**Hand-over after the visit to the state printing works**

The works engraves identity cards and passports by laser. Its new machines need a hollow-shaft direct drive rotary motor: a flat motor whose turning top carries the index table without gears. The works buys by tender over several years, so units from any lot must interchange. With other machine builders we expect 500 a year.

**Work**
- 45 N m continuous, 135 N m peak, 200 rpm, endless both ways.
- Usual load 100 kg with 3 kg m² of inertia: 90 degrees in 0.6 s, then 0.6 s at rest, all day.
- 8000 N pressing down, together with 240 N m of tilt.
- Position true within 40 arcsec, repeatable within 5.
- The axis is upright. It need not hold without power.

**Fit**
- At most 105 mm high, inside a 360 mm circle without its cables, and at most 25 kg.
- Vacuum hoses need a clear passage of 70 mm through the middle.
- It stands on a flat metal plate, with four M10 bolts on a 210 mm square, fitted from above with 20 mm washers. Nothing may project below.
- Tooling centres on a 205 mm step, 5 mm high. It takes six M8 screws on a 180 mm circle and two 8 H7 dowels on a 190 mm circle.

**Supply and surroundings**
- The drives run on 230 V mains and give 8 A rms continuous, 24 A peak. They read 5 V RS-422 position signals, Hall signals and a thermistor loop.
- Cables leave low, on one side.
- Dry hall, up to 40 °C, paper and card dust: IP40.
- A winding fault must not make the turning table live.
- The works' own fitters must be able to change a cable or the position sensor without separating the turning part from the fixed one.

The designer's answer:

## What the index cycle asks

Moving 90° in 0.6 s, half speeding up and half slowing down, takes 4 × 1.571 / 0.6² = 17.5 rad/s². With 3 kg m² of load and about 0.1 of rotor, that is 54 N m. Half the time is rest, so the effective torque is 54 × √0.5 = 38 N m, below the 45 asked. Top speed in the cycle is only 50 rpm. Heat and peak torque therefore size the motor, not speed.

The M10 washers begin 138 mm from the axis. The body above the lugs must stay inside that.

## Where the torque comes from

| Choice | Taken | Alternative | Why it loses |
|---|---|---|---|
| Rotor | outside the stator, gap at 119 mm radius | inside it | A 5 mm housing and the same 29.5 mm stator put the gap at 103.5 mm. Even with 10 mm more stack, at the 105 mm height limit, equal shear stress gives about 43 N m |
| Bearing | one crossed roller, 20 mm high | two 100 mm angular contact bearings, 13 mm each | 6 mm more height, and a preload to set |
| Drum and top | one cup | drum screwed to a lid | One more fit between bearing and magnets, whose run-out adds to that of the 1 mm gap |
| Coils | wound beforehand, pushed onto straight teeth | wound between teeth with wide tips | Tips would stop a closed bobbin, which insulates the tooth without a seam. The price is open slots and a weaker gap field |

The stack is 237 mm across and 38.9 mm high. At 45 N m the gap carries 45 / (2π × 0.119² × 0.0389) = 13 kPa, and 39 kPa at peak. There are 36 teeth and 30 poles, so the cogging pattern repeats 180 times a turn and stays small. The magnets' flat faces widen the gap from 1 mm in the middle to 1.5 mm at the edges, against ripple.

Each phase has twelve coils of 36 turns in series. The design current is 7.1 A continuous and 21.3 A peak, inside the drive's limits. The estimate is 50 and 147 N m in the gap, less 3 to 4 for bearing and iron drag. At 50 / 7.1 = 7.04 N m/A, 200 rpm induces 7.04 × 20.9 / √3 = 85 V between lines, against 230 V available. At peak current, resistance and inductance raise this to an estimated 140 V.

## Getting 190 W out

The 1.06 mm wire carries 7.1 / 0.88 = 8 A/mm². Hot, a phase has about 1.25 Ω, so the loss is 3 × 7.1² × 1.25 = 190 W. It leaves through resin, stack and an aluminium carrier into the aluminium base and the customer's plate. A thermistor in each phase trips at 120 °C.

## Carrying the table

The bearing is 100 × 150 × 20, with a static rating of about 50 kN. Its equivalent load is 2 × 240 / 0.123 + 0.44 × 8000 = 7.4 kN, a factor of 6.7. For fatigue it is 0.67 × (3.9 + 8) = 8 kN against a dynamic rating of about 33 kN: (33 / 8)^(10/3) = 113 million turns, or 150,000 hours of index cycles.

Both rings are clamped, not pressed. The journal is 99.98 mm and the housing 150.01 mm, so the seats add nothing to the bearing's preload. Each clamp ring stops 0.3 mm short of its neighbour and so bears on the bearing.

Under 240 N m of tilt the worst screws see:
- **Hub, eight M6 on 98 mm:** 4 × 240 / (8 × 0.098) = 1.2 kN, against 6.7 kN of preload at 8 N m.
- **Inner clamp, eight M4 on 92 mm:** 1.3 kN against 2.5 kN at 2 N m.
- **Outer clamp, twelve M4 on 159 mm:** 0.5 kN against 2.5 kN.

The motor's reaction goes through ten M5 carrier screws. Friction holds 10 × 5000 × 0.15 × 0.0835 = 626 N m, against 135.

The M10 bolts have 1 mm of play each way in their 12 mm holes, so they can't centre a replacement. Two 8 H7 holes in the base's underside, 220 mm apart, do. They fit over two 8 h6 pins in the customer's plate, at most 9 mm high, one of them flattened because the base grows with heat. The holes are placed within 0.02 mm from the bore, which is cut with the hub's seat. Hub play, hole position, pin play and bearing seats (at the loose ends of g5 and H6) then add up to 0.04 + 0.02 + 0.012 + 0.026 = 0.098 mm at the axis of a cold motor. The base grows away from the round pin, so from 20 to 80 °C the axis moves up to 110 × 0.0000236 × 60 = 0.16 mm more, less what the plate grows. It does so alike in every motor.

## Reading 40 arcsec

A glass ring of 10,800 lines turns under the bearing. Interpolation by 400 gives 4,320,000 counts, or 0.3 arcsec each. An eccentricity of 0.005 mm at 70 mm radius costs 15 arcsec. So four set screws centre the ring while the rotor turns on its own bearing, and the drive's error table takes out the rest. That table differs from motor to motor, so each is delivered with its own, under the number on its rating label. The read head comes up from below on a post. Pins locate it, and a shim sets the 2.5 mm ride height.

## A table with no earth wire

The rotor turns on rollers and grease, with no earth bond. Bobbins, sleeves on the links and vacuum-cast epoxy therefore form reinforced insulation toward it. A film in every slot parts the coils from each other. Hub, carrier and cover are earthed through bare seats and screws.

## Dust and cables in 18 mm of base

Gaps of 0.5 mm close the skirt and the bore. A dam on the base stands inside the skirt, so that what runs down the drum drips off outside.

The three glands sit at half the base's height. An M16 gland's hexagon would not fit in 18 mm, so the power cable has thin-wall cores and is 6 mm across, in an M12 gland. The signal cables use M10. Nothing electric turns, so no cable twists.

All plugs lie in a bay under the base. The earth core has more slack than the phases, so the power plug parts before the earth goes taut. Three Hall latches, 4° (60 electrical degrees) apart, read the magnets through a 2.5 mm aluminium floor.

## Pieces at 500 a year

| Piece | Material | Process |
|---|---|---|
| Base | aluminium 6061-T6 | milled from plate, black anodised |
| Rotor | mild steel S235 | turned from a ring blank, milled, seats ground, nickel plated |
| Hub | steel C45 | turned from tube, seat ground, nickel plated |
| Two clamp rings, scale ring | steel C45 | turned from tube, drilled, blackened |
| Stator carrier | aluminium 6061-T6 | turned from tube, milled |
| Laminations, 108 | electrical steel M270-35A | progressive die, phosphated |
| Bobbins, 36 | PBT-GF30 V0 | injection moulded, one slide |
| Phase separators, 36 | PET | steel-rule die |
| Magnet comb | aluminium 5052-H32 | laser cut, rolled |
| Head post | aluminium 6061-T6 | milled |
| Head shim | stainless steel 304 | laser cut |
| Cable cover | aluminium 5052-H32 | laser cut, countersunk, black anodised |
| Cover gasket | rubber NBR | steel-rule die |
| Encoder and Hall boards | FR4 | etched, placed by machine |

Only the laminations (54,000 a year) and bobbins (18,000) justify hard tooling. On the rotor, hub, carrier and inner clamp ring, the seats that must agree are cut in one chucking. Bought parts are the bearing, magnets, scale and read head, glands, connectors, thermistors, wire, resin, screws, pins and small hardware.

## Building and opening it

1. Bond the stack, glue it to the carrier, push on the wound coils, connect, test and pot. Screw the stator to the base.
2. Glue comb and magnets into the rotor.
3. Clamp the bearing on the hub in the open. Slip this spindle into the warmed rotor and fit the outer clamp.
4. Fit and centre the scale.
5. Lower the rotor over the stator in a screw jig, against the magnets' pull, and screw the hub from below.
6. Fit read head, boards and cables from below, then close the cover.

For service, the motor is unbolted and turned over. Read head, boards and cables come out through the bay. The glass ring does not: it needs the rotor off. After a change of read head the zero must be set again, since the pins leave 0.15 mm, or 442 arcsec at 70 mm radius. The cables' plugs and the earth lug are too large for the 7 mm cable holes, so a new cable is fed outward from the bay and its drive end is terminated afterwards.

## Check against the brief

The model that follows has no glass ring that the works' fitters could change; the works' answer on this must come before its release.

- **45 and 135 N m:** to be tested; estimates leave about 1 N m spare continuous and 8 at peak.
- **200 rpm, endless:** speed to be tested, though the voltage leaves room; endless is met, as there are no stops.
- **Index cycle:** to be tested with the continuous rating; it needs 38 N m effective.
- **8000 N and 240 N m:** met, bearing factor 6.7.
- **40 and 5 arcsec:** to be tested; 30 and 3 expected, with the error table.
- **Height, circle, passage:** met, with 95 mm, about 325 mm and 80 mm.
- **25 kg:** estimated at 20 to 22 kg; to be weighed.
- **Bolts and tooling pattern:** met, with a 210 mm square, washers 7 mm clear of the drum, a 205 mm step 5 mm high, six M8 on 180 mm and two 8 H7 on 190 mm. Four more M8 holes lie on a 246 mm circle.
- **Nothing below the face:** met; the cover lies 0.6 mm above it.
- **Drive:** the signals are of the kinds asked, but at 200 rpm a position channel carries 4,320,000 / 4 × 200 / 60 = 3.6 MHz. Do the works' drives read that, and take an error table? If they are too slow, the read head needs less interpolation. The currents, 7.1 and 21.3 A, are to be confirmed in the torque test.
- **Cables low, on one side:** met, 9 mm above the plate.
- **IP40, 40 °C, table never live:** to be tested.
- **Service by the works' fitters:** met for cables and read head, once the motor is off its plate; missed for the sensor's glass ring, which needs the rotor off. A scale outside the drum could be reached, but needs another sensor and its own dust cover; would the works accept that the maker changes the ring?
- **Interchange between lots:** met for the mounting and tooling patterns, which are the same; open for the axis. Two pins put that of a cold motor within about 0.1 mm of its place, but the brief's plate has none: will the works fit them? Heat moves it by up to 0.16 mm more, alike in every motor. The error table delivered with a replacement must be loaded into the drive, and the zero set to the table's dowels, as nothing clocks the glass to them.
- **500 a year:** suits the processes chosen.

Weak spots: at full continuous torque the base is estimated at about 80 °C round the boards, so the machine's plate must take the heat, and the line driver and read head are high-temperature grades; the boards' plugs, rated to 85 °C, need a hotter type unless the heat test clears them. Metal that hot burns a hand, and the torque estimate takes the magnets in the drum at 80 °C too, so the machine needs a fixed guard round base and drum, and the heat test must show how long the motor has to cool before it is unbolted. Changing the bearing needs the screw jig. The table turns freely without power: from 200 rpm, against the lowest estimated drag of 3 N m, it runs on for 3.1 × 20.9 / 3 = 21.6 s and can crush a hand. So the stop button has the drive brake first, which at peak torque takes 3.1 × 20.9 / 135 = 0.48 s, and a safety relay cuts the torque 1 s after the button. If the mains fail, the table may still run on, so the guard over it must stay locked until it stands. The instructions delivered with each motor ask for this stop and for both guards.

design.py (build123d, millimetres) builds the pieces and their assembly, and ends with product, the parts list, where each made piece names the folder of its shop programs. Its other words: bodies: what moves as one, the first standing still; joins: how the copies of a body hold; joints: a tree, each at 0 in the pose drawn; cables: drawn only; order: each copy with the way it comes from, and how far; show: about six seconds of the product at work; stands: false if it is held, hung or bolted down; mounted: what a wall, door or bench holds; carries: the load of its use; yearly: how many are made in a year; spec: the ratings, loads, sizes and flows of such a product; drives: what moves each axis; tools: tool points with their payload. Part 1 of 2:

FILE: design.py
"""Hollow-shaft direct drive rotary motor, 263 x 95 mm, outer rotor, 45 N m continuous and 135 N m peak."""

import math

from build123d import *

# Pieces on the motor's axis share one datum: z is the height above the mounting face.

# Outside of the rotor
DRUM_D, HEIGHT, BORE_D = 263, 95, 80
SKIRT_Z, DRUM_TOP, RECESS_Z = 22.5, 90, 91
RING_OD, RING_ID = 205, 160
EDGE, LEAD_IN, BREAK, BLEND = 1, 0.5, 0.3, 2
TABLE_PCD, TABLE_HOLES, RIM_PCD, RIM_HOLES, TABLE_THREAD = 180, 6, 246, 4, 8
TABLE_PIN_PCD, TABLE_PIN_D = 190, 8
TABLE_THREAD_DEPTH, RIM_THREAD_DEPTH, TABLE_PIN_DEPTH = 12, 10, 10
LABEL_W, LABEL_H, LABEL_T, LABEL_Z, LABEL_ANGLE = 60, 40, 0.2, 36, -90
LABEL_ARC = math.degrees(LABEL_W / (DRUM_D / 2))

# Outside of the base
BASE_D, BASE_T, COLLAR_Z = 270, 18, 22
LUG_PITCH, LUG_R, LUG_HOLE, ROOT_R = 210, 14, 12, 10  # four M10 bolts on a square
PLATE_PIN_PITCH, PLATE_PIN_D, PLATE_PIN_DEPTH = 220, 8, 10  # two pins in the machine's plate centre the motor
BLOCK_X, BLOCK_W, BLOCK_R = 148, 80, 10
GLAND_PITCH, GLAND_Z = 22.5, 9
POWER_GLAND = dict(thread=12, pitch=1.5, flats=15, length=14, cable=6)  # clamps 3 to 6.5
SIGNAL_GLAND = dict(thread=10, pitch=1, flats=13, length=12.5, cable=5)  # clamps 4 to 6
GLANDS = [(0, POWER_GLAND), (GLAND_PITCH, SIGNAL_GLAND), (-GLAND_PITCH, SIGNAL_GLAND)]  # EN 60423 threads
GLAND_THREAD_L, GLAND_TAPPED, GLAND_DRILLED, CABLE_HOLE = 6, 7, 9.5, 7

# ISO metric threads: pitch, tap drill, clearance hole
METRIC = {2: (0.4, 1.6, 2.4), 3: (0.5, 2.5, 3.4), 4: (0.7, 3.3, 4.5), 5: (0.8, 4.2, 5.5), 6: (1, 5, 6.6), 8: (1.25, 6.8, 9)}
DRILL_POINT, JIG_DRILL_POINT, DRILL_PAST = 140, 118, 3.5  # blind holes go 3.5 pitches past the thread

# Fits on the diameter, and gaps
PILOT_PLAY, BASE_PILOT_PLAY, GLUE_PLAY = 0.04, 0.08, 0.1
LABYRINTH, CLAMP_GAP = 0.5, 0.3  # the clamp rings still bear on a bearing that is 0.12 narrow

# Crossed roller bearing RE10020, with its shoulder diameters
BEARING_ID, BEARING_OD, BEARING_W, BEARING_Z = 100, 150, 20, 60
INNER_SHOULDER_D, OUTER_SHOULDER_D, RACE_D, RACE_HALF = 113, 133, 123, 6
JOURNAL_D, HOUSING_D = BEARING_ID - 0.02, BEARING_OD + 0.01  # ground to g5 and H6: neither seat adds to the bearing's own preload
BEARING_TOP = BEARING_Z + BEARING_W

# Magnetic circuit: 36 open slots between straight teeth, 30 poles
SLOTS, POLES, AIR_GAP = 36, 30, 1
STACK_OD, STACK_ID, STACK_Z, SHEET_T, FILM, SHEETS = 237, 178, 26, 0.35, 0.005, 108  # insulating film and bonding varnish on each side of a sheet
TOOTH_W, TOOTH_ROOT, SLOT_R = 9.5, 95, 0.3
KEY_D, KEY_L, KEY_Z, KEY_ANGLES = 5, 16, 48, (25, 205)
BACK_IRON_D, MAGNET_W, MAGNET_L, MAGNET_Z = 247, 22, 45, 20.5  # the magnets reach below the stack for the Hall latches
COMB_T, COMB_BAND, COMB_TOOTH, COMB_NOTCH, COMB_SEAM = 2, 6.5, 6, 10.5, 1  # notch and seam in degrees
SLOT_PITCH, POLE_PITCH, SHEET_PITCH = 360 / SLOTS, 360 / POLES, SHEET_T + 2 * FILM
TOOTH_ANGLES = [(k + 0.5) * SLOT_PITCH for k in range(SLOTS)]
STACK_H, KEY_SEAT_D = SHEETS * SHEET_PITCH, KEY_D + GLUE_PLAY
STACK_MID = STACK_Z + STACK_H / 2
COMB_TOP = MAGNET_Z + MAGNET_L + COMB_BAND

# Winding and its insulation: a seamless bobbin on each tooth, a separator in each slot, and resin round it all
BOBBIN_WALL, BOBBIN_R, BOBBIN_FILLET, MOULD_DRAFT = 0.85, 1.2, 0.3, 0.6
BOBBIN_PLAY, BOBBIN_END_PLAY = 0.1, 0.2  # at each flank of the tooth, and at each end of the stack
BOBBIN_FOOT, BOBBIN_INNER_W, BOBBIN_OUTER_W, BOBBIN_RIM = 1.6, 16.4, 19.9, 0.5  # foot and flange keep the wire 2.6 from the yoke
TURNS, COIL_L, COIL_END, COIL_GAP = 36, 18.8, 3.3, 0.75
SEPARATOR_T, SEPARATOR_X, SEPARATOR_W = 0.25, 95.5, 23
RESIN_ID, RESIN_OD, RESIN_Z, RESIN_TOP, RESIN_CHAMFER = 180, STACK_OD - 0.2, 18.5, 73.5, 3

# Inside of the rotor
TONGUE_D, TONGUE_Z, SKIRT_ID, DAM_GROOVE_Z, LIP_D, GROOVE_Z = 251, 19.5, 259, 26.5, 83, 87
BOSS_D, BOSS_Z, PAD_Z, WALL_D, WEB_ID, WEB_OD, WEB_Z = 168, 66, 75, 237, 198, 234, 82

# The base's dam stands up inside the skirt, so that what runs down the drum drips off outside
DAM_ID, DAM_OD, DAM_Z = TONGUE_D + 2 * LABYRINTH, SKIRT_ID - 2 * LABYRINTH, 25.5

# Hub, clamp rings and stator carrier
FLOOR_Z, LAND_ID, LAND_Z, HUB_TOP, RELIEF_W, RELIEF_DEPTH = 15, 150, 21, 76, 2, 0.3
INNER_CLAMP_TOP, INNER_PCD, INNER_SCREWS, INNER_SCREW_L, INNER_SEAT_Z, INNER_BORE_D = 86, 92, 8, 35, 49.5, 8
OUTER_CLAMP_Z, OUTER_RIB_D, OUTER_RIB_Z, CAGE_ROOM = 55, 140, 49, 1
OUTER_PCD, OUTER_SCREWS, OUTER_SCREW_L, OUTER_THREAD_DEPTH = 159, 12, 20, 11
HUB_PCD, HUB_SCREWS, HUB_SINK_D, HUB_SINK = 98, 8, 11, 7
CARRIER_ID, CARRIER_OD, CARRIER_TOP, SLEEVE_ID, SLEEVE_Z = 156, 186, 65, 170, 49  # a sleeve round the turning outer clamp ring seats the stack to its top
CARRIER_PCD, CARRIER_SINK_D, CARRIER_SINK = 167, 10, 10.5
BASE_SCREW_L, BASE_THREAD_DEPTH = 16, 10
DOWEL_D, DOWEL_L, DOWEL_DEPTH, DOWEL_PRESS_D, DOWEL_SLIP_D = 4, 10, 6, 3.98, 4.1  # these only clock what a pilot centres

# Encoder: a glass ring of 10,800 lines over a reflective head
SCALE_OD, SCALE_ID, SCALE_T, RIDE_HEIGHT = 148, 130, 2, 2.5
SCALE_RING_D, SCALE_RING_T, SCALE_RING_TOP, SCALE_PLAY = 150, 5, 54.5, 0.4  # the play is the centring screws' range
SCALE_PCD, SCALE_SCREWS, SCALE_SINK_D, SCALE_SINK, SCALE_THREAD_DEPTH = 122, 6, 6, 3.2, 6
CENTRING_ANGLES, CENTRING_Z, CENTRING_L = (0, 90, 180, 270), 51.5, 5
HEAD_ANGLE, HEAD_X, HEAD_W, HEAD_L, HEAD_H, HEAD_SINK, HEAD_LEAD_X = -35, 68, 12, 20, 8, 3, 3.5
FOOT_W, FOOT_L, FOOT_T, POST_R, POST_GROOVE_W, POST_GROOVE_DEPTH, POST_THREAD_DEPTH = 14, 48, 3, 2, 6, 5, 6
PIN_D, PIN_L, PIN_DEPTH, PIN_PRESS_D, PIN_SLIP_D = 3, 8, 5, 2.98, 3.05
HEAD_SCREWS_AT, HEAD_PINS_AT = [(1.5, 7), (1.5, -7)], [(-3, 7), (-3, -7)]  # off the middle, so that the head fits one way only
FOOT_SCREWS_AT, FOOT_PINS_AT = [(3, 16.5), (3, -16.5)], [(-3.5, 20), (-3.5, -20)]  # likewise the post
SHIM_T, SHIM_PIN_HOLE = 0.5, 3.2  # the shim is picked from 0.2 to 0.8 to set the ride height
SCALE_TOP = OUTER_RIB_Z - SCALE_RING_T
SCALE_Z = SCALE_TOP - SCALE_T
HEAD_Z = SCALE_Z - RIDE_HEIGHT - HEAD_H

# Wiring bay under the base; each pocket is (x from, x to, y of its middle, width), and then the angle if it is turned about the axis
REBATE_Z, CEILING_Z, POWER_CEILING_Z, ROOF_Z, POCKET_R, BAY_END, SIGNAL_W = 3.5, 9, 12.5, 15.5, 4.5, 133, 16  # the rebate keeps the cover off the machine's plate
BOARD_Y, BOARD_W, BOARD_PLAY, BOARD_SEAT_Z = 26.5, 23, 0.5, 13.5
BOARD_POCKET_END, CHIP_POCKET_W = 121, 15
CHIP_POCKET_Y = BOARD_Y + BOARD_W / 2 + BOARD_PLAY - CHIP_POCKET_W / 2
SHALLOW_POCKETS = [(60, 82, 0, FOOT_L + 5, HEAD_ANGLE), (62, 96, -30.5, 32)]  # the post's foot, and the head's lead
POWER_POCKETS = [(76, BAY_END, 0, 12), (56.5, 85.5, 36, 88), (42, 96, 59, 36)]  # the cable, its cores, and the connector with room for two fingers
BOARD_POCKETS = [(88, BOARD_POCKET_END, side * BOARD_Y, BOARD_W + 2 * BOARD_PLAY) for side in (1, -1)]
CHIP_POCKETS = [(BOARD_POCKET_END - CHIP_POCKET_W, BOARD_POCKET_END, side * CHIP_POCKET_Y, CHIP_POCKET_W) for side in (1, -1)]  # head room for the line driver and the Hall latches, clear of the spacers' seats
DEEP_POCKETS = [(113, BAY_END, side * GLAND_PITCH, SIGNAL_W) for side in (1, -1)]
HEAD_WINDOW, LEAD_WINDOW = (59, 79, 0, 24, HEAD_ANGLE), (52, 85.5, 82.5, 21)
POST_H = HEAD_Z - SHIM_T - CEILING_Z
COVER_CORNERS = [(137, -35), (137, 35), (123, 44), (87, 97), (48, 97), (38, 82), (38, 38), (53, 26), (53, -23), (25, -62), (48, -78), (123, -44)]
COVER_AT = [(127, -35), (127, 35), (105, 56), (89, 81.5), (46, 83), (51, 35.5), (58.5, -13), (40, -66), (90, -52)]
COVER_T, COVER_R, COVER_PLAY, COVER_THREAD_DEPTH, COUNTERSINK_D = 2.5, 8, 0.3, 7, 6.8
SMALL_SCREW_L = 8  # one length for every M3 screw in the bay and its cover
GASKET_T, GASKET_SQUEEZE = 0.5, 0.1
GASKET_Z = REBATE_Z + GASKET_SQUEEZE - GASKET_T
COVER_Z = GASKET_Z - COVER_T

# A board in each signal channel, fitted from below; plugs and leads
ENCODER_SIDE, HALL_SIDE = -1, 1
BOARD_X, BOARD_L, BOARD_T, BOARD_HOLE, BOARD_CORNER, SPACER_H = 108, 22, 1.6, 3.2, 2, 2
HALL_R, HALL_ANGLE, HALL_PITCH = 116, 13, 120 / POLES  # 60 electrical degrees apart
OUT_MOUTH_X, IN_MOUTH_X, SIGNAL_DEPTH, SIGNAL_H, SIGNAL_GRIP, SIGNAL_PITCH = 117.5, 98, 4.1, 4.25, 2.5, 1.25  # JST GH
SHELL, PLUG_IN, BARB = 0.6, 3, 0.4  # wall of a socket, how far a plug goes in, and its latch
POWER_PITCH, POWER_L, POWER_IN, POWER_ENTRY_D, POWER_ENTRY = 7.9, 24.6, 8, 4.5, 4  # Anderson Powerpole PP15/45: 7.9 square, 41.2 long when mated
POWER_X, POWER_MOUTH_Y, WING_X, WING_PITCH, WING_W, WING_T = 69, 52.5, 16, 34, 10, 3
EARTH_AT, EYE_T, EYE_L, EYE_BARREL, WASHER_T = (63, -2.5), 0.8, 13, 4, 0.8
EARTH_ANGLE, EARTH_BEND, EARTH_LOOP_Y, EARTH_LOOP_Z = 90, 7, 19, 11.3  # the lug points along the bay, and its core lies in a loop under the ceiling
CLIP_REACH, CLIP_T, CLIP_W, CLIP_LOOP = 6.5, 1, 6, 5
PTC_ANGLES, PTC_R, PTC_L, PTC_W, PTC_T = (25, 35, 55), 100, 6, 3, 2  # one coil of each phase
CORE_D, LINK_D, HEAD_LEAD_D, WIRE_D, LAY_R = 2, 1.6, 1.8, 0.9, 1.3
BOARD_Z, EYE_Z = BOARD_SEAT_Z - SPACER_H - BOARD_T, POWER_CEILING_Z - WASHER_T
POWER_POLES = [k * POWER_PITCH for k in (-1, 0, 1)]


def polar(r, angle):
    return r * math.cos(math.radians(angle)), r * math.sin(math.radians(angle))


def bolt_circle(pcd, count, start=0):
    return [polar(pcd / 2, start + 360 * k / count) for k in range(count)]


def turned(x, y, angle):
    cos, sin = polar(1, angle)
    return x * cos - y * sin, x * sin + y * cos


def drafted(height, angle):
    return height * math.tan(math.radians(angle))


# Magnets and bobbins, worked out from the stack
MAGNET_BACK, MAGNET_FACE = (BACK_IRON_D - GLUE_PLAY) / 2, STACK_OD / 2 + AIR_GAP
BOBBIN_FLANGE = BOBBIN_WALL + 2 * drafted(BOBBIN_OUTER_W / 2, MOULD_DRAFT)
BOBBIN_L = BOBBIN_FOOT + COIL_L + 2 * BOBBIN_FLANGE
BOBBIN_OPEN_W, BOBBIN_OPEN_H = TOOTH_W + 2 * BOBBIN_PLAY, STACK_H + 2 * BOBBIN_END_PLAY
BOBBIN_W, BOBBIN_H = (size + 2 * (drafted(BOBBIN_L, MOULD_DRAFT) + BOBBIN_WALL) for size in (BOBBIN_OPEN_W, BOBBIN_OPEN_H))
COIL_X, COIL_HALF = BOBBIN_FOOT + BOBBIN_FLANGE, BOBBIN_H / 2 + COIL_END
COIL_BOTTOM, COIL_TOP, FLANGE_H = STACK_MID - COIL_HALF, STACK_MID + COIL_HALF, 2 * (COIL_HALF + BOBBIN_RIM)

# Hole patterns
TABLE_AT = bolt_circle(TABLE_PCD, TABLE_HOLES, 30)
RIM_AT = bolt_circle(RIM_PCD, RIM_HOLES)
TABLE_PIN_AT = bolt_circle(TABLE_PIN_PCD, 2)
LUG_AT = bolt_circle(LUG_PITCH * math.sqrt(2), 4, 45)
PLATE_PIN_AT = bolt_circle(PLATE_PIN_PITCH, 2, 90)
INNER_AT = bolt_circle(INNER_PCD, INNER_SCREWS)
OUTER_AT = bolt_circle(OUTER_PCD, OUTER_SCREWS, 15)
HUB_AT = bolt_circle(HUB_PCD, HUB_SCREWS, 22.5)
CARRIER_AT = bolt_circle(CARRIER_PCD, 12, 15)[2:]  # the power connector takes two of the twelve places
HUB_DOWEL_AT, CARRIER_DOWEL_AT, CLAMP_DOWEL_AT = polar(52, 168.75), polar(CARRIER_PCD / 2, 150), polar(INNER_PCD / 2, 22.5)
KEY_AT = [polar(STACK_ID / 2, angle) for angle in KEY_ANGLES]
SCALE_AT = bolt_circle(SCALE_PCD, SCALE_SCREWS)
POST_SCREWS_AT, POST_PINS_AT = ([turned(HEAD_X + x, y, HEAD_ANGLE) for x, y in points] for points in (FOOT_SCREWS_AT, FOOT_PINS_AT))
BOARD_AT = {side: [(108, side * 19), (101.5, side * 33.5)] for side in (ENCODER_SIDE, HALL_SIDE)}
BOARD_SCREWS_AT = BOARD_AT[ENCODER_SIDE] + BOARD_AT[HALL_SIDE]
WINGS_AT = [(POWER_X + side * WING_PITCH / 2, POWER_MOUTH_Y + WING_X) for side in (1, -1)]
BAY_CLIP_AT, BAY_CLIP_ANGLE = (77, -31), -55
PTC_HOLE_AT, PTC_HOLE_D = polar(98, 19), 7  # passes the lead with its plug

# Turned sections: (radius, z), with a third number for a chamfer or, if it is negative, a fillet
ROTOR_TOP = [(RING_OD / 2, HEIGHT, EDGE), (RING_OD / 2, DRUM_TOP, -BLEND), (DRUM_D / 2, DRUM_TOP, EDGE)]
ROTOR_SKIRT = [(TONGUE_D / 2, TONGUE_Z, LEAD_IN), (TONGUE_D / 2, SKIRT_Z), (DRUM_D / 2, SKIRT_Z, LEAD_IN)]
ROTOR_INSIDE = [(BACK_IRON_D / 2, TONGUE_Z, LEAD_IN), (BACK_IRON_D / 2, BOSS_Z), (HOUSING_D / 2, BOSS_Z, LEAD_IN), (HOUSING_D / 2, BEARING_TOP), (BORE_D / 2, BEARING_TOP, BREAK)]
ROTOR_RECESS = [(RING_ID / 2, HEIGHT, EDGE), (RING_ID / 2, RECESS_Z, -BLEND), (BORE_D / 2, RECESS_Z, EDGE)]
ROTOR_SECTION = ROTOR_TOP + ROTOR_SKIRT[::-1] + ROTOR_INSIDE + ROTOR_RECESS[::-1]
# Grooves in the rotor's underside: (inner diameter, outer diameter, z from, z to)
ROTOR_GROOVES = {
    "seat of the magnet comb": (BOSS_D, BACK_IRON_D, BOSS_Z, COMB_TOP),
    "room over the stator": (BOSS_D, WALL_D, COMB_TOP, PAD_Z),
    "pocket that lightens the top": (WEB_ID, WEB_OD, PAD_Z, WEB_Z),
    "room for the inner clamp ring": (LIP_D, OUTER_SHOULDER_D, BEARING_TOP, GROOVE_Z),  # the lip that stays is half of the bore's labyrinth
    "groove for the dam": (TONGUE_D, SKIRT_ID, SKIRT_Z, DAM_GROOVE_Z),
}

HUB_OD, CLAMP_ID, SEAT_D, LAND_OD = INNER_SHOULDER_D - BASE_PILOT_PLAY, LIP_D + 2 * LABYRINTH, STACK_ID - GLUE_PLAY, CARRIER_ID - BASE_PILOT_PLAY
HUB_COLLAR_Z, SPIGOT_Z, RIM_Z, RUNNING_ID = BEARING_TOP - LABYRINTH, HUB_TOP + CLAMP_GAP, BOSS_Z - CLAMP_GAP, INNER_SHOULDER_D + 2 * LABYRINTH
BASE_COLLAR = [(DAM_ID / 2, BASE_T), (DAM_ID / 2, DAM_Z, LEAD_IN), (DAM_OD / 2, DAM_Z, LEAD_IN), (DAM_OD / 2, COLLAR_Z), (DRUM_D / 2, COLLAR_Z), (DRUM_D / 2, BASE_T)]
BASE_LAND = [(LAND_ID / 2, BASE_T), (LAND_ID / 2, LAND_Z), (LAND_OD / 2, LAND_Z, LEAD_IN), (LAND_OD / 2, BASE_T)]
BASE_BORE = [(0, 0), (BORE_D / 2 + LEAD_IN, 0), (BORE_D / 2, LEAD_IN), (BORE_D / 2, FLOOR_Z, LEAD_IN), (INNER_SHOULDER_D / 2, FLOOR_Z),
             (INNER_SHOULDER_D / 2, BASE_T - LEAD_IN), (INNER_SHOULDER_D / 2 + LEAD_IN, BASE_T), (0, BASE_T)]
HUB_OUTSIDE = [(LIP_D / 2, HUB_COLLAR_Z, BREAK), (LIP_D / 2, HUB_TOP), (JOURNAL_D / 2, HUB_TOP, LEAD_IN), (JOURNAL_D / 2, BEARING_Z),
               (HUB_OD / 2, BEARING_Z, LEAD_IN), (HUB_OD / 2, FLOOR_Z, LEAD_IN)]
HUB_INSIDE = [(BORE_D / 2, HUB_COLLAR_Z, BREAK), (BORE_D / 2, FLOOR_Z, LEAD_IN)]
INNER_CLAMP_OUTSIDE = [((BEARING_ID - PILOT_PLAY) / 2, SPIGOT_Z, LEAD_IN), ((BEARING_ID - PILOT_PLAY) / 2, BEARING_TOP),
                       (INNER_SHOULDER_D / 2, BEARING_TOP, BREAK), (INNER_SHOULDER_D / 2, INNER_CLAMP_TOP, LEAD_IN)]
INNER_CLAMP_INSIDE = [(CLAMP_ID / 2, SPIGOT_Z, LEAD_IN), (CLAMP_ID / 2, INNER_CLAMP_TOP, LEAD_IN)]
OUTER_CLAMP_OUTSIDE = [(BOSS_D / 2, RIM_Z, LEAD_IN), (BOSS_D / 2, OUTER_CLAMP_Z, LEAD_IN), (OUTER_RIB_D / 2, OUTER_CLAMP_Z), (OUTER_RIB_D / 2, OUTER_RIB_Z, LEAD_IN)]
OUTER_CLAMP_INSIDE = [((BEARING_OD + PILOT_PLAY) / 2, RIM_Z, LEAD_IN), ((BEARING_OD + PILOT_PLAY) / 2, BEARING_Z), (OUTER_SHOULDER_D / 2, BEARING_Z, BREAK),
                      (OUTER_SHOULDER_D / 2, BEARING_Z - CAGE_ROOM), (RUNNING_ID / 2, BEARING_Z - CAGE_ROOM, BREAK), (RUNNING_ID / 2, OUTER_RIB_Z, LEAD_IN)]
SCALE_RING_OUTSIDE = [(SCALE_RING_D / 2, SCALE_RING_TOP, BREAK), (SCALE_RING_D / 2, SCALE_TOP, BREAK), ((SCALE_ID - GLUE_PLAY) / 2, SCALE_TOP), ((SCALE_ID - GLUE_PLAY) / 2, SCALE_Z, BREAK)]
SCALE_RING_INSIDE = [((OUTER_RIB_D + SCALE_PLAY) / 2, SCALE_RING_TOP, LEAD_IN), ((OUTER_RIB_D + SCALE_PLAY) / 2, OUTER_RIB_Z), (RUNNING_ID / 2, OUTER_RIB_Z, BREAK), (RUNNING_ID / 2, SCALE_Z, BREAK)]
CARRIER_OUTSIDE = [(SEAT_D / 2, CARRIER_TOP, EDGE), (SEAT_D / 2, STACK_Z), (CARRIER_OD / 2, STACK_Z, LEAD_IN), (CARRIER_OD / 2, BASE_T, LEAD_IN)]
CARRIER_INSIDE = [(SLEEVE_ID / 2, CARRIER_TOP, LEAD_IN), (SLEEVE_ID / 2, SLEEVE_Z), (CARRIER_ID / 2, SLEEVE_Z, LEAD_IN), (CARRIER_ID / 2, BASE_T, LEAD_IN)]
RESIN_SECTION = [(CARRIER_OD / 2, RESIN_Z), (RESIN_OD / 2, RESIN_Z, LEAD_IN), (RESIN_OD / 2, RESIN_TOP, RESIN_CHAMFER), (RESIN_ID / 2, RESIN_TOP, EDGE),
                 (RESIN_ID / 2, STACK_MID), (CARRIER_OD / 2, STACK_MID)]

ON_FLOOR, HANGING = (Align.CENTER, Align.CENTER, Align.MIN), (Align.CENTER, Align.CENTER, Align.MAX)


def section(points):
    """A half section in the XZ plane, with its chamfers and fillets."""
    with BuildSketch() as sketch:
        corners = [p[:2] for p in points]
        Polygon(*corners, align=None)
        for r, z, size in (p for p in points if len(p) == 3):
            corner = sketch.vertices().sort_by_distance((r, z, 0))[0]
            chamfer(corner, size) if size > 0 else fillet(corner, -size)
    return Plane.XZ * sketch.sketch


def drill_depth(thread, depth):
    return math.ceil(depth + DRILL_PAST * METRIC[thread][0])


def blind_hole(d, depth, drill, drilled, angle=DRILL_POINT):
    """A hole into -z: tapped or reamed to d, and drilled on to the drill's point."""
    point = drafted(drill / 2, 90 - angle / 2)
    with BuildPart() as hole:
        revolve(section([(0, 0), (d / 2, 0), (d / 2, -depth), (drill / 2, -depth), (drill / 2, -drilled), (0, -drilled - point)]), Axis.Z)
    return hole.part


def tapped(thread, depth):
    return blind_hole(thread, depth, METRIC[thread][1], drill_depth(thread, depth))


def reamer_drill(d):
    return round(d - 0.2, 1)


def reamed(d, depth):
    return blind_hole(d, depth, reamer_drill(d), depth + 1)


def from_above(points, z):
    return [Location((x, y, z)) for x, y in points]


def from_below(points, z):
    return [Location((x, y, z), (180, 0, 0)) for x, y in points]


def pockets(rows):
    """The plan of some pockets of the wiring bay."""
    with BuildSketch() as sketch:
        for x0, x1, y, width, *angle in rows:
            with Locations(Rot(0, 0, sum(angle)) * Pos((x0 + x1) / 2, y)):
                RectangleRounded(x1 - x0, width, POCKET_R)
    return sketch.sketch


def base_outline():
    with BuildSketch() as sketch:
        Circle(BASE_D / 2)
        for x, y in LUG_AT:
            with Locations((x / 2, y / 2)):
                SlotCenterToCenter(math.hypot(x, y), 2 * LUG_R, rotation=math.degrees(math.atan2(y, x)))
        RectangleRounded(BLOCK_X, BLOCK_W, BLOCK_R, align=(Align.MIN, Align.CENTER))
        roots = [v for v in sketch.vertices() if abs(math.hypot(v.X, v.Y) - BASE_D / 2) < 0.01]
        fillet(roots, ROOT_R)
    return sketch.sketch


def relief(d, z):
    """The relief groove at the shoulder of a seat: d is its larger diameter, z its lower edge."""
    return section([(d / 2 - RELIEF_DEPTH, z), (d / 2, z), (d / 2, z + RELIEF_W), (d / 2 - RELIEF_DEPTH, z + RELIEF_W)])


def cover_outline(play=0):
    with BuildSketch() as sketch:
        Polygon(*COVER_CORNERS, align=None)
        fillet(sketch.vertices(), COVER_R)
        if play:
            offset(amount=play)
    return sketch.sketch


def make_base():
    with BuildPart() as base:
        extrude(base_outline(), BASE_T)
        revolve(section(BASE_COLLAR), Axis.Z)
        fillet([e for e in base.edges().filter_by(GeomType.CIRCLE) if abs(e.radius - DRUM_D / 2) < 0.01 and abs(e.center().Z - BASE_T) < 0.01], BLEND)
        revolve(section(BASE_LAND), Axis.Z)  # pilots the stator carrier
        revolve(section(BASE_BORE), Axis.Z, mode=Mode.SUBTRACT)  # its step pilots the hub
        # Wiring bay: ribs part the power channel from the two signal channels, and the gasket's ledge runs all round
        extrude(cover_outline(COVER_PLAY), REBATE_Z, mode=Mode.SUBTRACT)
        for rows, z in ((SHALLOW_POCKETS, CEILING_Z), (POWER_POCKETS, POWER_CEILING_Z), (BOARD_POCKETS, BOARD_SEAT_Z), (DEEP_POCKETS + CHIP_POCKETS, ROOF_Z), ([HEAD_WINDOW, LEAD_WINDOW], LAND_Z)):
            extrude(pockets(rows), z, mode=Mode.SUBTRACT)
        for y, gland in GLANDS:
            with Locations(Location((BLOCK_X, y, GLAND_Z), (0, 90, 0))):
                add(blind_hole(gland["thread"], GLAND_TAPPED, gland["thread"] - gland["pitch"], GLAND_DRILLED, JIG_DRILL_POINT), mode=Mode.SUBTRACT)
                Cylinder(CABLE_HOLE / 2, BLOCK_X - BAY_END + POCKET_R, align=HANGING, mode=Mode.SUBTRACT)
        with Locations(*from_above(LUG_AT, BASE_T)):
            Hole(LUG_HOLE / 2)
        with Locations(*from_below(PLATE_PIN_AT, 0)):
            add(reamed(PLATE_PIN_D, PLATE_PIN_DEPTH), mode=Mode.SUBTRACT)  # 8 H7, placed from the bore
        with Locations(*from_below(HUB_AT, 0)):
            CounterBoreHole(METRIC[6][2] / 2, HUB_SINK_D / 2, HUB_SINK)
        with Locations(*from_below(CARRIER_AT, 0)):
            CounterBoreHole(METRIC[5][2] / 2, CARRIER_SINK_D / 2, CARRIER_SINK)
        with Locations(*from_below(POST_SCREWS_AT + [BAY_CLIP_AT], CEILING_Z), *from_below(WINGS_AT, POWER_CEILING_Z), *from_below(BOARD_SCREWS_AT, BOARD_SEAT_Z)):
            Hole(3 / 2)
        with Locations(*from_below([EARTH_AT], POWER_CEILING_Z)):
            Hole(4 / 2)
        with Locations(*from_below(COVER_AT, REBATE_Z)):
            add(tapped(3, COVER_THREAD_DEPTH), mode=Mode.SUBTRACT)
        with Locations(*from_below(POST_PINS_AT, CEILING_Z)):
            add(reamed(PIN_PRESS_D, PIN_DEPTH), mode=Mode.SUBTRACT)
        with Locations(*from_above([PTC_HOLE_AT], BASE_T)):
            Hole(PTC_HOLE_D / 2)
            Cone(PTC_HOLE_D / 2, PTC_HOLE_D / 2 + LEAD_IN, LEAD_IN, align=HANGING, mode=Mode.SUBTRACT)
        with Locations(*from_above([HUB_DOWEL_AT], FLOOR_Z), *from_above([CARRIER_DOWEL_AT], BASE_T)):
            add(reamed(DOWEL_PRESS_D, DOWEL_L / 2), mode=Mode.SUBTRACT)
    return base.part


def make_rotor():
    """Drum, top plate and bearing boss in one cup; the drum is the magnets' back iron."""
    with BuildPart() as rotor:
        revolve(section(ROTOR_SECTION), Axis.Z)
        revolve(relief(HOUSING_D + 2 * RELIEF_DEPTH, BEARING_TOP - RELIEF_W), Axis.Z, mode=Mode.SUBTRACT)
        for inside, outside, mouth, floor in ROTOR_GROOVES.values():
            with BuildSketch(Plane.XY.offset(mouth)):
                Circle(outside / 2)
                Circle(inside / 2, mode=Mode.SUBTRACT)
            extrude(amount=floor - mouth, mode=Mode.SUBTRACT)
        with Locations(*from_above(TABLE_AT, HEIGHT)):
            add(tapped(TABLE_THREAD, TABLE_THREAD_DEPTH), mode=Mode.SUBTRACT)
        with Locations(*from_above(RIM_AT, DRUM_TOP)):
            add(tapped(TABLE_THREAD, RIM_THREAD_DEPTH), mode=Mode.SUBTRACT)
        with Locations(*from_above(TABLE_PIN_AT, HEIGHT)):
            add(reamed(TABLE_PIN_D, TABLE_PIN_DEPTH), mode=Mode.SUBTRACT)  # 8 H7 for ISO 2338 dowels
        with Locations(*from_below(OUTER_AT, BOSS_Z)):
            add(tapped(4, OUTER_THREAD_DEPTH), mode=Mode.SUBTRACT)
    return rotor.part


def make_hub():
    with BuildPart() as hub:
        revolve(section(HUB_OUTSIDE + HUB_INSIDE[::-1]), Axis.Z)
        revolve(relief(JOURNAL_D, BEARING_Z), Axis.Z, mode=Mode.SUBTRACT)
        with Locations(*from_below(INNER_AT, FLOOR_Z)):
            CounterBoreHole(METRIC[4][2] / 2, INNER_BORE_D / 2, INNER_SEAT_Z - FLOOR_Z)
        with Locations(*from_below(HUB_AT, FLOOR_Z)):
            add(tapped(6, BASE_THREAD_DEPTH), mode=Mode.SUBTRACT)
        with Locations(*from_below([HUB_DOWEL_AT], FLOOR_Z), *from_above([CLAMP_DOWEL_AT], HUB_TOP)):
            add(reamed(DOWEL_SLIP_D, DOWEL_DEPTH), mode=Mode.SUBTRACT)
    return hub.part


def make_inner_clamp():
    with BuildPart() as ring:
        revolve(section(INNER_CLAMP_OUTSIDE + INNER_CLAMP_INSIDE[::-1]), Axis.Z)
        with Locations(*from_above(INNER_AT, INNER_CLAMP_TOP)):
            Hole(4 / 2)
        with Locations(*from_below([CLAMP_DOWEL_AT], SPIGOT_Z)):
            add(reamed(DOWEL_PRESS_D, DOWEL_L / 2), mode=Mode.SUBTRACT)
    return ring.part


def make_outer_clamp():
    """Clamps the turning bearing ring; a deep rib keeps it from dishing, and carries the scale ring."""
    with BuildPart() as ring:
        revolve(section(OUTER_CLAMP_OUTSIDE + OUTER_CLAMP_INSIDE[::-1]), Axis.Z)
        with Locations(*from_above(OUTER_AT, RIM_Z)):
            Hole(METRIC[4][2] / 2)
        with Locations(*from_below(SCALE_AT, OUTER_RIB_Z)):
            add(tapped(3, SCALE_THREAD_DEPTH), mode=Mode.SUBTRACT)
    return ring.part


def make_scale_ring():
    """Carries the glass. Four set screws in its rim push it about on the outer clamp's rib until the grating runs true; six screws then clamp it."""
    with BuildPart() as ring:
        revolve(section(SCALE_RING_OUTSIDE + SCALE_RING_INSIDE[::-1]), Axis.Z)
        with Locations(*from_below(SCALE_AT, SCALE_Z)):
            CounterBoreHole(METRIC[3][2] / 2, SCALE_SINK_D / 2, SCALE_SINK)
        with Locations(*centring_places(SCALE_RING_D / 2)):
            Hole(3 / 2, SCALE_RING_D - OUTER_RIB_D)
    return ring.part


def centring_places(r):
    return [round_axis(angle, r, CENTRING_Z) * Rot(0, 90, 0) for angle in CENTRING_ANGLES]


def make_stator_carrier():
    with BuildPart() as carrier:
        revolve(section(CARRIER_OUTSIDE + CARRIER_INSIDE[::-1]), Axis.Z)
        revolve(relief(SEAT_D, STACK_Z), Axis.Z, mode=Mode.SUBTRACT)
        with Locations(*from_above(KEY_AT, CARRIER_TOP)):
            Cylinder(KEY_SEAT_D / 2, CARRIER_TOP - KEY_Z, align=HANGING, mode=Mode.SUBTRACT)
        with Locations(*from_below(CARRIER_AT, BASE_T)):
            add(tapped(5, BASE_THREAD_DEPTH), mode=Mode.SUBTRACT)
        with Locations(*from_below([CARRIER_DOWEL_AT], BASE_T)):
            add(reamed(DOWEL_SLIP_D, DOWEL_DEPTH), mode=Mode.SUBTRACT)
    return carrier.part


def slot_corners():
    """The slot on +X, between two straight teeth: (x, y, corner radius), open past the stack's rim."""
    side = [(*turned(x, TOOTH_W / 2, -SLOT_PITCH / 2), r) for x, r in ((TOOTH_ROOT, SLOT_R), (STACK_OD / 2 + 1, 0))]
    return [(TOOTH_ROOT / math.cos(math.radians(SLOT_PITCH / 2)), 0, 0), *side, *[(x, -y, r) for x, y, r in side[::-1]]]


def stack_outline():
    with BuildSketch() as slot:
        Polygon(*[p[:2] for p in slot_corners()], align=None)
        fillet([slot.vertices().sort_by_distance((x, y, 0))[0] for x, y, r in slot_corners() if r], SLOT_R)
    with BuildSketch() as sketch:
        Circle(STACK_OD / 2)
        Circle(STACK_ID / 2, mode=Mode.SUBTRACT)
        with PolarLocations(0, SLOTS):
            add(slot.sketch, mode=Mode.SUBTRACT)
    return sketch.sketch


def make_lamination():
    with BuildPart() as sheet:
        extrude(stack_outline(), SHEET_T)
        with Locations(*KEY_AT):
            Hole(KEY_SEAT_D / 2)
    return sheet.part


def bobbin_block():
    """The tube and its two flanges, before the tooth's room is taken out; all is drafted from the parting, in the middle of the tooth's width."""
    ridge = BOBBIN_H / 2 + drafted(BOBBIN_W / 2, MOULD_DRAFT)
    with BuildPart() as bobbin:
        with BuildSketch(), Locations((BOBBIN_PLAY, 0)):
            Rectangle(BOBBIN_L - BOBBIN_FLANGE / 2, 2 * ridge, align=(Align.MIN, Align.CENTER))
        extrude(amount=BOBBIN_W / 2, taper=MOULD_DRAFT)
        fillet(bobbin.edges().filter_by(Axis.X).group_by(Axis.Z)[-1], BOBBIN_R)
        for x, width in ((BOBBIN_FOOT, BOBBIN_INNER_W), (COIL_X + COIL_L, BOBBIN_OUTER_W)):
            with BuildSketch(), Locations((x, 0)):
                Rectangle(BOBBIN_FLANGE, FLANGE_H, align=(Align.MIN, Align.CENTER))
            extrude(amount=width / 2, taper=MOULD_DRAFT)
        on_tube = [e for e in bobbin.edges() if e.bounding_box().size.X < BOBBIN_FLANGE / 2 and abs(e.center().Y) < ridge and 0 < e.center().Z < BOBBIN_W / 2 + 0.01]
        fillet([e for e in on_tube if BOBBIN_FOOT / 2 < e.center().X < BOBBIN_L - BOBBIN_FLANGE / 2], BOBBIN_FILLET)
        mirror(about=Plane.XY)
    return Rot(90, 0, 0) * bobbin.part


def bobbin_window(past=0):
    """The tooth's room; its draft opens toward the foot, which leads the tooth in."""
    with BuildPart() as window:
        for x in (-past, BOBBIN_L + past):
            grown = 2 * drafted(BOBBIN_L - x, MOULD_DRAFT)
            with BuildSketch(Plane.YZ.offset(x)):
                RectangleRounded(BOBBIN_OPEN_W + grown, BOBBIN_OPEN_H + grown, BOBBIN_FILLET)
        loft(ruled=True)
    return window.part


def make_bobbin():
    """A tooth's insulation in one closed piece. X runs out along the tooth from its root, and z = 0 is the middle of the stack."""
    with BuildPart() as bobbin:
        add(bobbin_block())
        add(bobbin_window(EDGE), mode=Mode.SUBTRACT)
    return bobbin.part


def coil_block():
    with BuildPart() as coil:
        for x in (COIL_X - BOBBIN_FILLET, COIL_X + COIL_L + BOBBIN_FILLET):
            with BuildSketch(Plane.YZ.offset(x)):
                RectangleRounded(2 * drafted(TOOTH_ROOT + x, SLOT_PITCH / 2) - COIL_GAP, 2 * COIL_HALF, COIL_END)
        loft(ruled=True)
    return coil.part


def make_coil():
    """Layers of 16, 15 and 5 turns, wound on a spindle in a room that holds 39; drawn as that room"""
    with BuildPart() as coil:
        add(coil_block())
        add(bobbin_block(), mode=Mode.SUBTRACT)
    return coil.part


def separator_outline():
    with BuildSketch() as sketch:
        RectangleRounded(SEPARATOR_W, FLANGE_H, LEAD_IN)
    return sketch.sketch


def make_separator():
    """Stands between two coils, from the slot's bottom to its mouth."""
    with BuildPart() as strip:
        extrude(separator_outline(), SEPARATOR_T)
    return strip.part


def tooth_places():
    return [round_axis(angle, TOOTH_ROOT, STACK_MID) for angle in TOOTH_ANGLES]


def separator_places():
    return [round_axis(k * SLOT_PITCH, SEPARATOR_X + SEPARATOR_W / 2, STACK_MID) * Rot(90, 0, 0) * Pos(0, 0, -SEPARATOR_T / 2) for k in range(SLOTS)]


def thermistor_places():
    return [round_axis(angle, PTC_R, COIL_BOTTOM) for angle in PTC_ANGLES]


def make_potting():
    """Cast under vacuum: it shuts the slots, fills the play between coil and tooth, and buries coils, links, splices and thermistors.

    The wires' own room is left out, and the resin inside the bobbins' feet
    """
    with BuildPart() as play:
        add(bobbin_window(EDGE))
        split(bisect_by=Plane.YZ.offset(BOBBIN_FOOT / 2))
    with BuildPart() as wound:
        add([bobbin_block(), coil_block()])
        add(play.part, mode=Mode.SUBTRACT)
    with BuildPart() as resin:
        revolve(section(RESIN_SECTION), Axis.Z)
        extrude(Plane.XY.offset(STACK_Z) * stack_outline(), STACK_H, mode=Mode.SUBTRACT)
        for places, inside in ((tooth_places(), wound.part), (separator_places(), make_separator()), (thermistor_places(), make_thermistor())):
            with Locations(*places):
                add(inside, mode=Mode.SUBTRACT)
    return resin.part


def make_magnet():
    """The back is ground to the drum; the flat face widens the gap toward the edges, against ripple."""
    with BuildPart() as magnet:
        with BuildSketch():
            with Locations((-MAGNET_FACE, 0)):
                Circle(MAGNET_BACK)
            Rectangle(MAGNET_W, MAGNET_W, align=(Align.MIN, Align.CENTER), mode=Mode.INTERSECT)
        extrude(amount=MAGNET_L)
    return magnet.part


def make_magnet_comb():
    """A rolled strip whose teeth space the magnets; it starts on +X, and its seam lies over a magnet."""
    inside, under = MAGNET_BACK - COMB_T, COMB_TOP - COMB_BAND
    with BuildPart() as tooth:
        revolve(section([(inside, under - COMB_TOOTH), (MAGNET_BACK, under - COMB_TOOTH), (MAGNET_BACK, under), (inside, under)]), Axis.Z, POLE_PITCH - COMB_NOTCH)
    with BuildPart() as comb:
        revolve(section([(inside, under), (MAGNET_BACK, under), (MAGNET_BACK, COMB_TOP), (inside, COMB_TOP)]), Axis.Z, 360 - COMB_SEAM)
        with PolarLocations(0, POLES, (COMB_NOTCH - COMB_SEAM) / 2):
            add(tooth.part)
    return comb.part


def make_bearing_inner():
    """The split inner ring, with the crossed rollers drawn as the ring that they sweep"""
    land, mid, race = RACE_D / 2 - 2, BEARING_W / 2, RACE_D / 2
    with BuildPart() as ring:
        revolve(section([(BEARING_ID / 2, 0, 0.6), (land, 0, BREAK), (land, mid - RACE_HALF + 2), (race, mid - RACE_HALF), (race + RACE_HALF, mid), (race, mid + RACE_HALF),
                         (land, mid + RACE_HALF - 2), (land, BEARING_W, BREAK), (BEARING_ID / 2, BEARING_W, 0.6)]), Axis.Z)
    return ring.part


def make_bearing_outer():
    """The one-piece outer ring, with a lip seal at each face."""
    land, lip, mid, half = RACE_D / 2 + 2, RACE_D / 2 - 1.95, BEARING_W / 2, RACE_HALF + 0.05
    side = [(BEARING_OD / 2, 0, 0.6), (land, 0, BREAK), (land, 1), (lip, 1), (lip, 2.2), (land, 2.2), (land, mid - half + 2)]
    with BuildPart() as ring:
        revolve(section([*side, (RACE_D / 2 + half, mid), *[(r, BEARING_W - z, *rest) for r, z, *rest in side[::-1]]]), Axis.Z)
    return ring.part


def make_scale():
    with BuildPart() as glass:
        revolve(section([(SCALE_ID / 2, 0), (SCALE_OD / 2, 0), (SCALE_OD / 2, SCALE_T), (SCALE_ID / 2, SCALE_T, LEAD_IN)]), Axis.Z)
    return glass.part


def make_read_head():
    with BuildPart() as head:
        Box(HEAD_W, HEAD_L, HEAD_H, align=ON_FLOOR)
        chamfer(head.edges().filter_by(Axis.Z), EDGE)
        with Locations(*from_above(HEAD_SCREWS_AT, HEAD_H)):
            CounterBoreHole(METRIC[2][2] / 2, 2.2, HEAD_SINK)
        with Locations(*from_below(HEAD_PINS_AT, 0)):
            CounterSinkHole(PIN_SLIP_D / 2, PIN_SLIP_D / 2 + BREAK, PIN_L / 2, 90)
        with Locations((2, 0, HEAD_H)):
            Box(5, 6, LEAD_IN, align=HANGING, mode=Mode.SUBTRACT)  # the optical window
    return head.part


def post_outline(width=HEAD_W, length=HEAD_L):
    with BuildSketch() as sketch:
        RectangleRounded(width, length, POST_R)
    return sketch.sketch


def lead_groove():
    with BuildSketch() as sketch:
        with Locations((HEAD_W / 2 - POST_GROOVE_DEPTH, 0)):
            SlotOverall(FOOT_W, POST_GROOVE_W, align=(Align.MIN, Align.CENTER))
    return sketch.sketch


def make_head_post():
    """Holds the read head up through the base's window; z = 0 is the face that the screws draw up. Two pins locate each end."""
    with BuildPart() as post:
        extrude(post_outline(), POST_H)
        extrude(post_outline(FOOT_W, FOOT_L), -FOOT_T)
        extrude(lead_groove(), POST_H, both=True, mode=Mode.SUBTRACT)
        with Locations(*FOOT_SCREWS_AT):
            Hole(METRIC[3][2] / 2)
        with Locations(*FOOT_PINS_AT):
            Hole(PIN_SLIP_D / 2)
        with Locations(*from_above(HEAD_SCREWS_AT, POST_H)):
            add(tapped(2, POST_THREAD_DEPTH), mode=Mode.SUBTRACT)
        with Locations(*from_above(HEAD_PINS_AT, POST_H)):
            add(reamed(PIN_PRESS_D, PIN_DEPTH), mode=Mode.SUBTRACT)
    return post.part


def shim_outline():
    with BuildSketch() as sketch:
        add(post_outline())
        add(lead_groove(), mode=Mode.SUBTRACT)
    return sketch.sketch


def make_head_shim():
    with BuildPart() as shim:
        extrude(shim_outline(), SHIM_T)
        with Locations(*HEAD_SCREWS_AT):
            Hole(METRIC[2][2] / 2)
        with Locations(*HEAD_PINS_AT):
            Hole(SHIM_PIN_HOLE / 2)
    return shim.part


def make_cable_cover():
    with BuildPart() as cover:
        extrude(cover_outline(), COVER_T)
        with Locations(*from_below(COVER_AT, 0)):
            CounterSinkHole(METRIC[3][2] / 2, COUNTERSINK_D / 2, counter_sink_angle=90)
    return cover.part


def make_cover_gasket():
    """A self-adhesive sheet that lines the whole cover, and seals on the bay's ledge and ribs."""
    with BuildPart() as gasket:
        extrude(cover_outline(), GASKET_T)
        with Locations(*COVER_AT):
            Hole(METRIC[3][2] / 2)
    return gasket.part


def board_outline(side):
    with BuildSketch() as sketch:
        with Locations((BOARD_X, side * BOARD_Y)):
            RectangleRounded(BOARD_L, BOARD_W, BOARD_CORNER)
    return sketch.sketch


def bare_board(side):
    with BuildPart() as board:
        extrude(board_outline(side), BOARD_T)
        with Locations(*from_above(BOARD_AT[side], BOARD_T)):
            Hole(BOARD_HOLE / 2)
    return board.part


def make_encoder_board():
    """The read head's line driver."""
    return bare_board(ENCODER_SIDE)


def make_hall_board():
    """Three Hall latches that read the magnets' lower ends through the aluminium floor."""
    return bare_board(HALL_SIDE)


def socket_body(width, depth, height):
    """A latching socket that stands on z = 0, with its mouth at x = 0, facing +X. One corner is its key."""
    with BuildPart() as socket:
        Box(depth, width, height, align=(Align.MAX, Align.CENTER, Align.MIN))
        extrude(plug_section(width, height), -PLUG_IN, mode=Mode.SUBTRACT)
        with Locations((-PLUG_IN / 2, 0, height)):
            Box(1.1, 2.1, SHELL, align=HANGING, mode=Mode.SUBTRACT)
    return socket.part


def plug_section(width, height):
    with BuildSketch() as sketch:
        with Locations((0, height / 2)):
            Rectangle(width - 2 * SHELL, height - 2 * SHELL)
        chamfer(sketch.vertices().group_by(Axis.Y)[0].sort_by(Axis.X)[0], SHELL)
    return Plane.YZ * sketch.sketch


def barb(height):
    with BuildPart() as latch:
        with BuildSketch(Plane.XZ):
            with Locations((-PLUG_IN / 2, height - SHELL)):
                Polygon((-0.5, 0), (0.5, 0), (0.5, BARB), align=None)
        extrude(amount=1, both=True)
    return latch.part


def plug_body(width, grip, height):
    with BuildPart() as plug:
        extrude(plug_section(width, height), -PLUG_IN)
        extrude(plug_section(width, height), grip)
        add(barb(height))
    return plug.part


def signal_width(poles):
    return SIGNAL_PITCH * (poles - 1) + 4.5


def make_signal_socket(poles):
    return socket_body(signal_width(poles), SIGNAL_DEPTH, SIGNAL_H)


def make_signal_plug(poles):
    return plug_body(signal_width(poles), SIGNAL_GRIP, SIGNAL_H)


def power_housing():
    """One pole's housing, with its mouth at x = 0, facing +X; its core enters at the back."""
    with BuildPart() as housing:
        Box(POWER_L, POWER_PITCH, POWER_PITCH, align=(Align.MAX, Align.CENTER, Align.MIN))
        chamfer(housing.edges().filter_by(Axis.X), LEAD_IN)
        with BuildSketch(Plane.YZ.offset(-POWER_L)):
            with Locations((0, POWER_PITCH / 2)):
                Circle(POWER_ENTRY_D / 2)
        extrude(amount=POWER_ENTRY, mode=Mode.SUBTRACT)
    return housing.part


def make_power_socket():
    """Three housings dovetailed side by side between two mounting wings, so that no screw comes near a pole."""
    with BuildPart() as socket:
        with Locations((-WING_X, 0)):
            Box(WING_W, WING_PITCH + WING_W, WING_T, align=ON_FLOOR)
            Box(WING_W, len(POWER_POLES) * POWER_PITCH, POWER_PITCH, align=ON_FLOOR)
            with GridLocations(0, WING_PITCH, 1, 2):
                Hole(METRIC[3][2] / 2)
        with Locations(*[(0, y) for y in POWER_POLES]):
            add(power_housing())
        for y in POWER_POLES:
            extrude(Pos(0, y) * plug_section(POWER_PITCH, POWER_PITCH), -POWER_IN, mode=Mode.SUBTRACT)
            with Locations((-PLUG_IN / 2, y, POWER_PITCH)):
                Box(1.1, 2.1, SHELL, align=HANGING, mode=Mode.SUBTRACT)
    return socket.part


def make_power_plug():
    with BuildPart() as plug:
        with Locations(*[Pos(-POWER_IN, y) * Rot(0, 0, 180) for y in POWER_POLES]):
            add(power_housing())
        split(bisect_by=Plane.YZ)
        for y in POWER_POLES:
            extrude(Pos(0, y) * plug_section(POWER_PITCH, POWER_PITCH), -POWER_IN)
        with Locations(*[(0, y) for y in POWER_POLES]):
            add(barb(POWER_PITCH))
    return plug.part


def make_gland(thread, pitch, flats, length, cable):
    """A short metal gland: the hexagon bears on z = 0, and the domed cap nut squeezes the seal."""
    body, neck, collar, dome, rim = 2.5, 1.2, 1.3, 3, flats / 2 + 0.8
    with BuildPart() as gland:
        for z0, z1 in ((0, body), (body + neck + collar, length - dome)):
            with BuildSketch(Plane.XY.offset(z0)):
                RegularPolygon(flats / 2, 6, major_radius=False, rotation=30)
                Circle(rim, mode=Mode.INTERSECT)
            extrude(amount=z1 - z0)
        cap = flats / 2 - 0.1
        revolve(section([(0, -GLAND_THREAD_L), (thread / 2, -GLAND_THREAD_L, pitch / 2), (thread / 2, body + neck), (cap, body + neck, BREAK),
                         (cap, length, -(dome - 0.2)), (0, length)]), Axis.Z)
        Hole(cable / 2)
    return gland.part


def make_label():
    """The rating label, bent to the drum; its print is left off."""
    with BuildPart() as label:
        revolve(section([(DRUM_D / 2, 0), (DRUM_D / 2 + LABEL_T, 0), (DRUM_D / 2 + LABEL_T, LABEL_H), (DRUM_D / 2, LABEL_H)]), Axis.Z, LABEL_ARC)
    return label.part


def make_thermistor():
    with BuildPart() as bead:
        Box(PTC_W, PTC_L, PTC_T, align=HANGING)
        fillet(bead.edges().filter_by(Axis.Y), 0.7)
    return bead.part


def make_earth_lug():
    with BuildPart() as lug:
        with BuildSketch():
            Circle(4)
            Rectangle(EYE_L, 3, align=(Align.MIN, Align.CENTER))
            Circle(2.15, mode=Mode.SUBTRACT)
        extrude(amount=EYE_T)
        with BuildSketch(Plane.YZ.offset(EYE_L)):
            with Locations((0, EYE_BARREL / 2 + 0.1)):
                Circle(EYE_BARREL / 2)
                Circle(CORE_D / 2, mode=Mode.SUBTRACT)
        extrude(amount=-EYE_L / 2)
    return lug.part

def make_cable_clip():
    """A P-clip: the screw stands at the origin, and the lead runs along Y through the loop."""
    with BuildPart() as clip:
        with BuildSketch(Plane.XZ):
            with Locations((-CLIP_W / 2, 0)):
                Rectangle(CLIP_REACH + CLIP_W / 2, CLIP_T, align=Align.MIN)
            with Locations((CLIP_REACH, CLIP_LOOP / 2 + 0.1)):
                Circle(CLIP_LOOP / 2)
                Circle(CLIP_LOOP / 2 - CLIP_T, mode=Mode.SUBTRACT)
        extrude(amount=CLIP_W / 2, both=True)
        Hole(METRIC[3][2] / 2)
    return clip.part


def make_ring(outside, bore, height):
    with BuildPart() as ring:
        Cylinder(outside / 2, height, align=ON_FLOOR)
        Hole(bore / 2)
    return ring.part


def make_toothed_washer():
    with BuildPart() as washer:
        add(make_ring(8, 4.3, WASHER_T))
        with PolarLocations(4, 10):
            Box(1.6, 0.6, WASHER_T, align=ON_FLOOR, mode=Mode.SUBTRACT)
    return washer.part


def make_pin(d, length):
    with BuildPart() as pin:
        Cylinder(d / 2, length, align=ON_FLOOR)
        chamfer(pin.edges().filter_by(GeomType.CIRCLE), d / 10)
    return pin.part


def screw(d, length, head, top, key):
    """A socket screw from its head's half section."""
    with BuildPart() as part:
        revolve(section([(0, -length), (d / 2, -length, 0.6 * METRIC[d][0]), *head, (0, top)]), Axis.Z)
        with BuildSketch(Plane.XY.offset(top)):
            RegularPolygon(key / 2, 6, major_radius=False)
        extrude(amount=-0.5 * key, mode=Mode.SUBTRACT)
    return part.part


def make_cap_screw(d, length):
    head, key = {2: (3.8, 1.5), 3: (5.5, 2.5), 4: (7, 3), 5: (8.5, 4), 6: (10, 5)}[d]  # ISO 4762
    return screw(d, length, [(d / 2, 0), (head / 2, 0), (head / 2, d, d / 10)], d, key)


def make_button_screw(d, length):
    head, high, key = {3: (5.7, 1.65, 2), 4: (7.6, 2.2, 2.5)}[d]  # ISO 7380
    return screw(d, length, [(d / 2, 0), (head / 2, 0), (head / 2, 0.15 * high), (0.4 * head, 0.7 * high, -d / 2), (0.23 * head, high)], high, key)


def make_countersunk_screw(d, length):
    head = 2.24 * d  # ISO 10642
    return screw(d, length, [(d / 2, (d - head) / 2), (head / 2, 0)], 0, 2)


def make_set_screw(d, length):
    return screw(d, length, [(d / 2, 0)], 0, d / 2)  # ISO 4026


def round_axis(angle, r=0, z=0):
    return Rot(0, 0, angle) * Pos(r, 0, z)


def hung(x, y, z, angle=0):
    """Upside down under a ceiling, with its +X turned to the angle."""
    return Pos(x, y, z) * Rot(0, 0, angle) * Rot(180, 0, 0)


if __name__ == "__main__":
    lamination, bobbin, coil, separator = make_lamination(), make_bobbin(), make_coil(), make_separator()
    magnet, thermistor, clip, spacer = make_magnet(), make_thermistor(), make_cable_clip(), make_ring(6, 3.2, SPACER_H)
    dowel, pin, key = make_pin(DOWEL_D, DOWEL_L), make_pin(PIN_D, PIN_L), make_pin(KEY_D, KEY_L)
    inner_screw, outer_screw = make_cap_screw(4, INNER_SCREW_L), make_cap_screw(4, OUTER_SCREW_L)
    hub_screw, carrier_screw, head_screw = make_cap_screw(6, BASE_SCREW_L), make_cap_screw(5, BASE_SCREW_L), make_cap_screw(2, 10)
    scale_screw, centring_screw = make_cap_screw(3, 8), make_set_screw(3, CENTRING_L)
    small_screw, cover_screw = make_button_screw(3, SMALL_SCREW_L), make_countersunk_screw(3, SMALL_SCREW_L)
    signal_gland, out_socket, out_plug = make_gland(**SIGNAL_GLAND), make_signal_socket(8), make_signal_plug(8)
    outlets = [hung(OUT_MOUTH_X, side * GLAND_PITCH, BOARD_Z) for side in (ENCODER_SIDE, HALL_SIDE)]
    head_inlet, ptc_inlet = (hung(IN_MOUTH_X, side * GLAND_PITCH, BOARD_Z, 180) for side in (ENCODER_SIDE, HALL_SIDE))
    power_inlet, station, outward = hung(POWER_X, POWER_MOUTH_Y, POWER_CEILING_Z, -90), round_axis(HEAD_ANGLE, HEAD_X), Rot(0, 90, 0)
    dowels = [Pos(*at, z - DOWEL_L / 2) for at, z in ((HUB_DOWEL_AT, FLOOR_Z), (CARRIER_DOWEL_AT, BASE_T), (CLAMP_DOWEL_AT, SPIGOT_Z))]
    pins = from_below(POST_PINS_AT, CEILING_Z + PIN_DEPTH) + [station * place for place in from_above(HEAD_PINS_AT, CEILING_Z + POST_H - PIN_DEPTH)]
    assembly = Compound(children=[
        Location() * make_base(),  # Base-1
        Location() * make_hub(),  # Hub-1
        Location() * make_stator_carrier(),  # Stator carrier-1
        *[Pos(0, 0, STACK_Z + FILM + k * SHEET_PITCH) * lamination for k in range(SHEETS)],  # Stator lamination
        *[place * key for place in from_above(KEY_AT, KEY_Z)],  # Stator key
        *[place * bobbin for place in tooth_places()],  # Bobbin
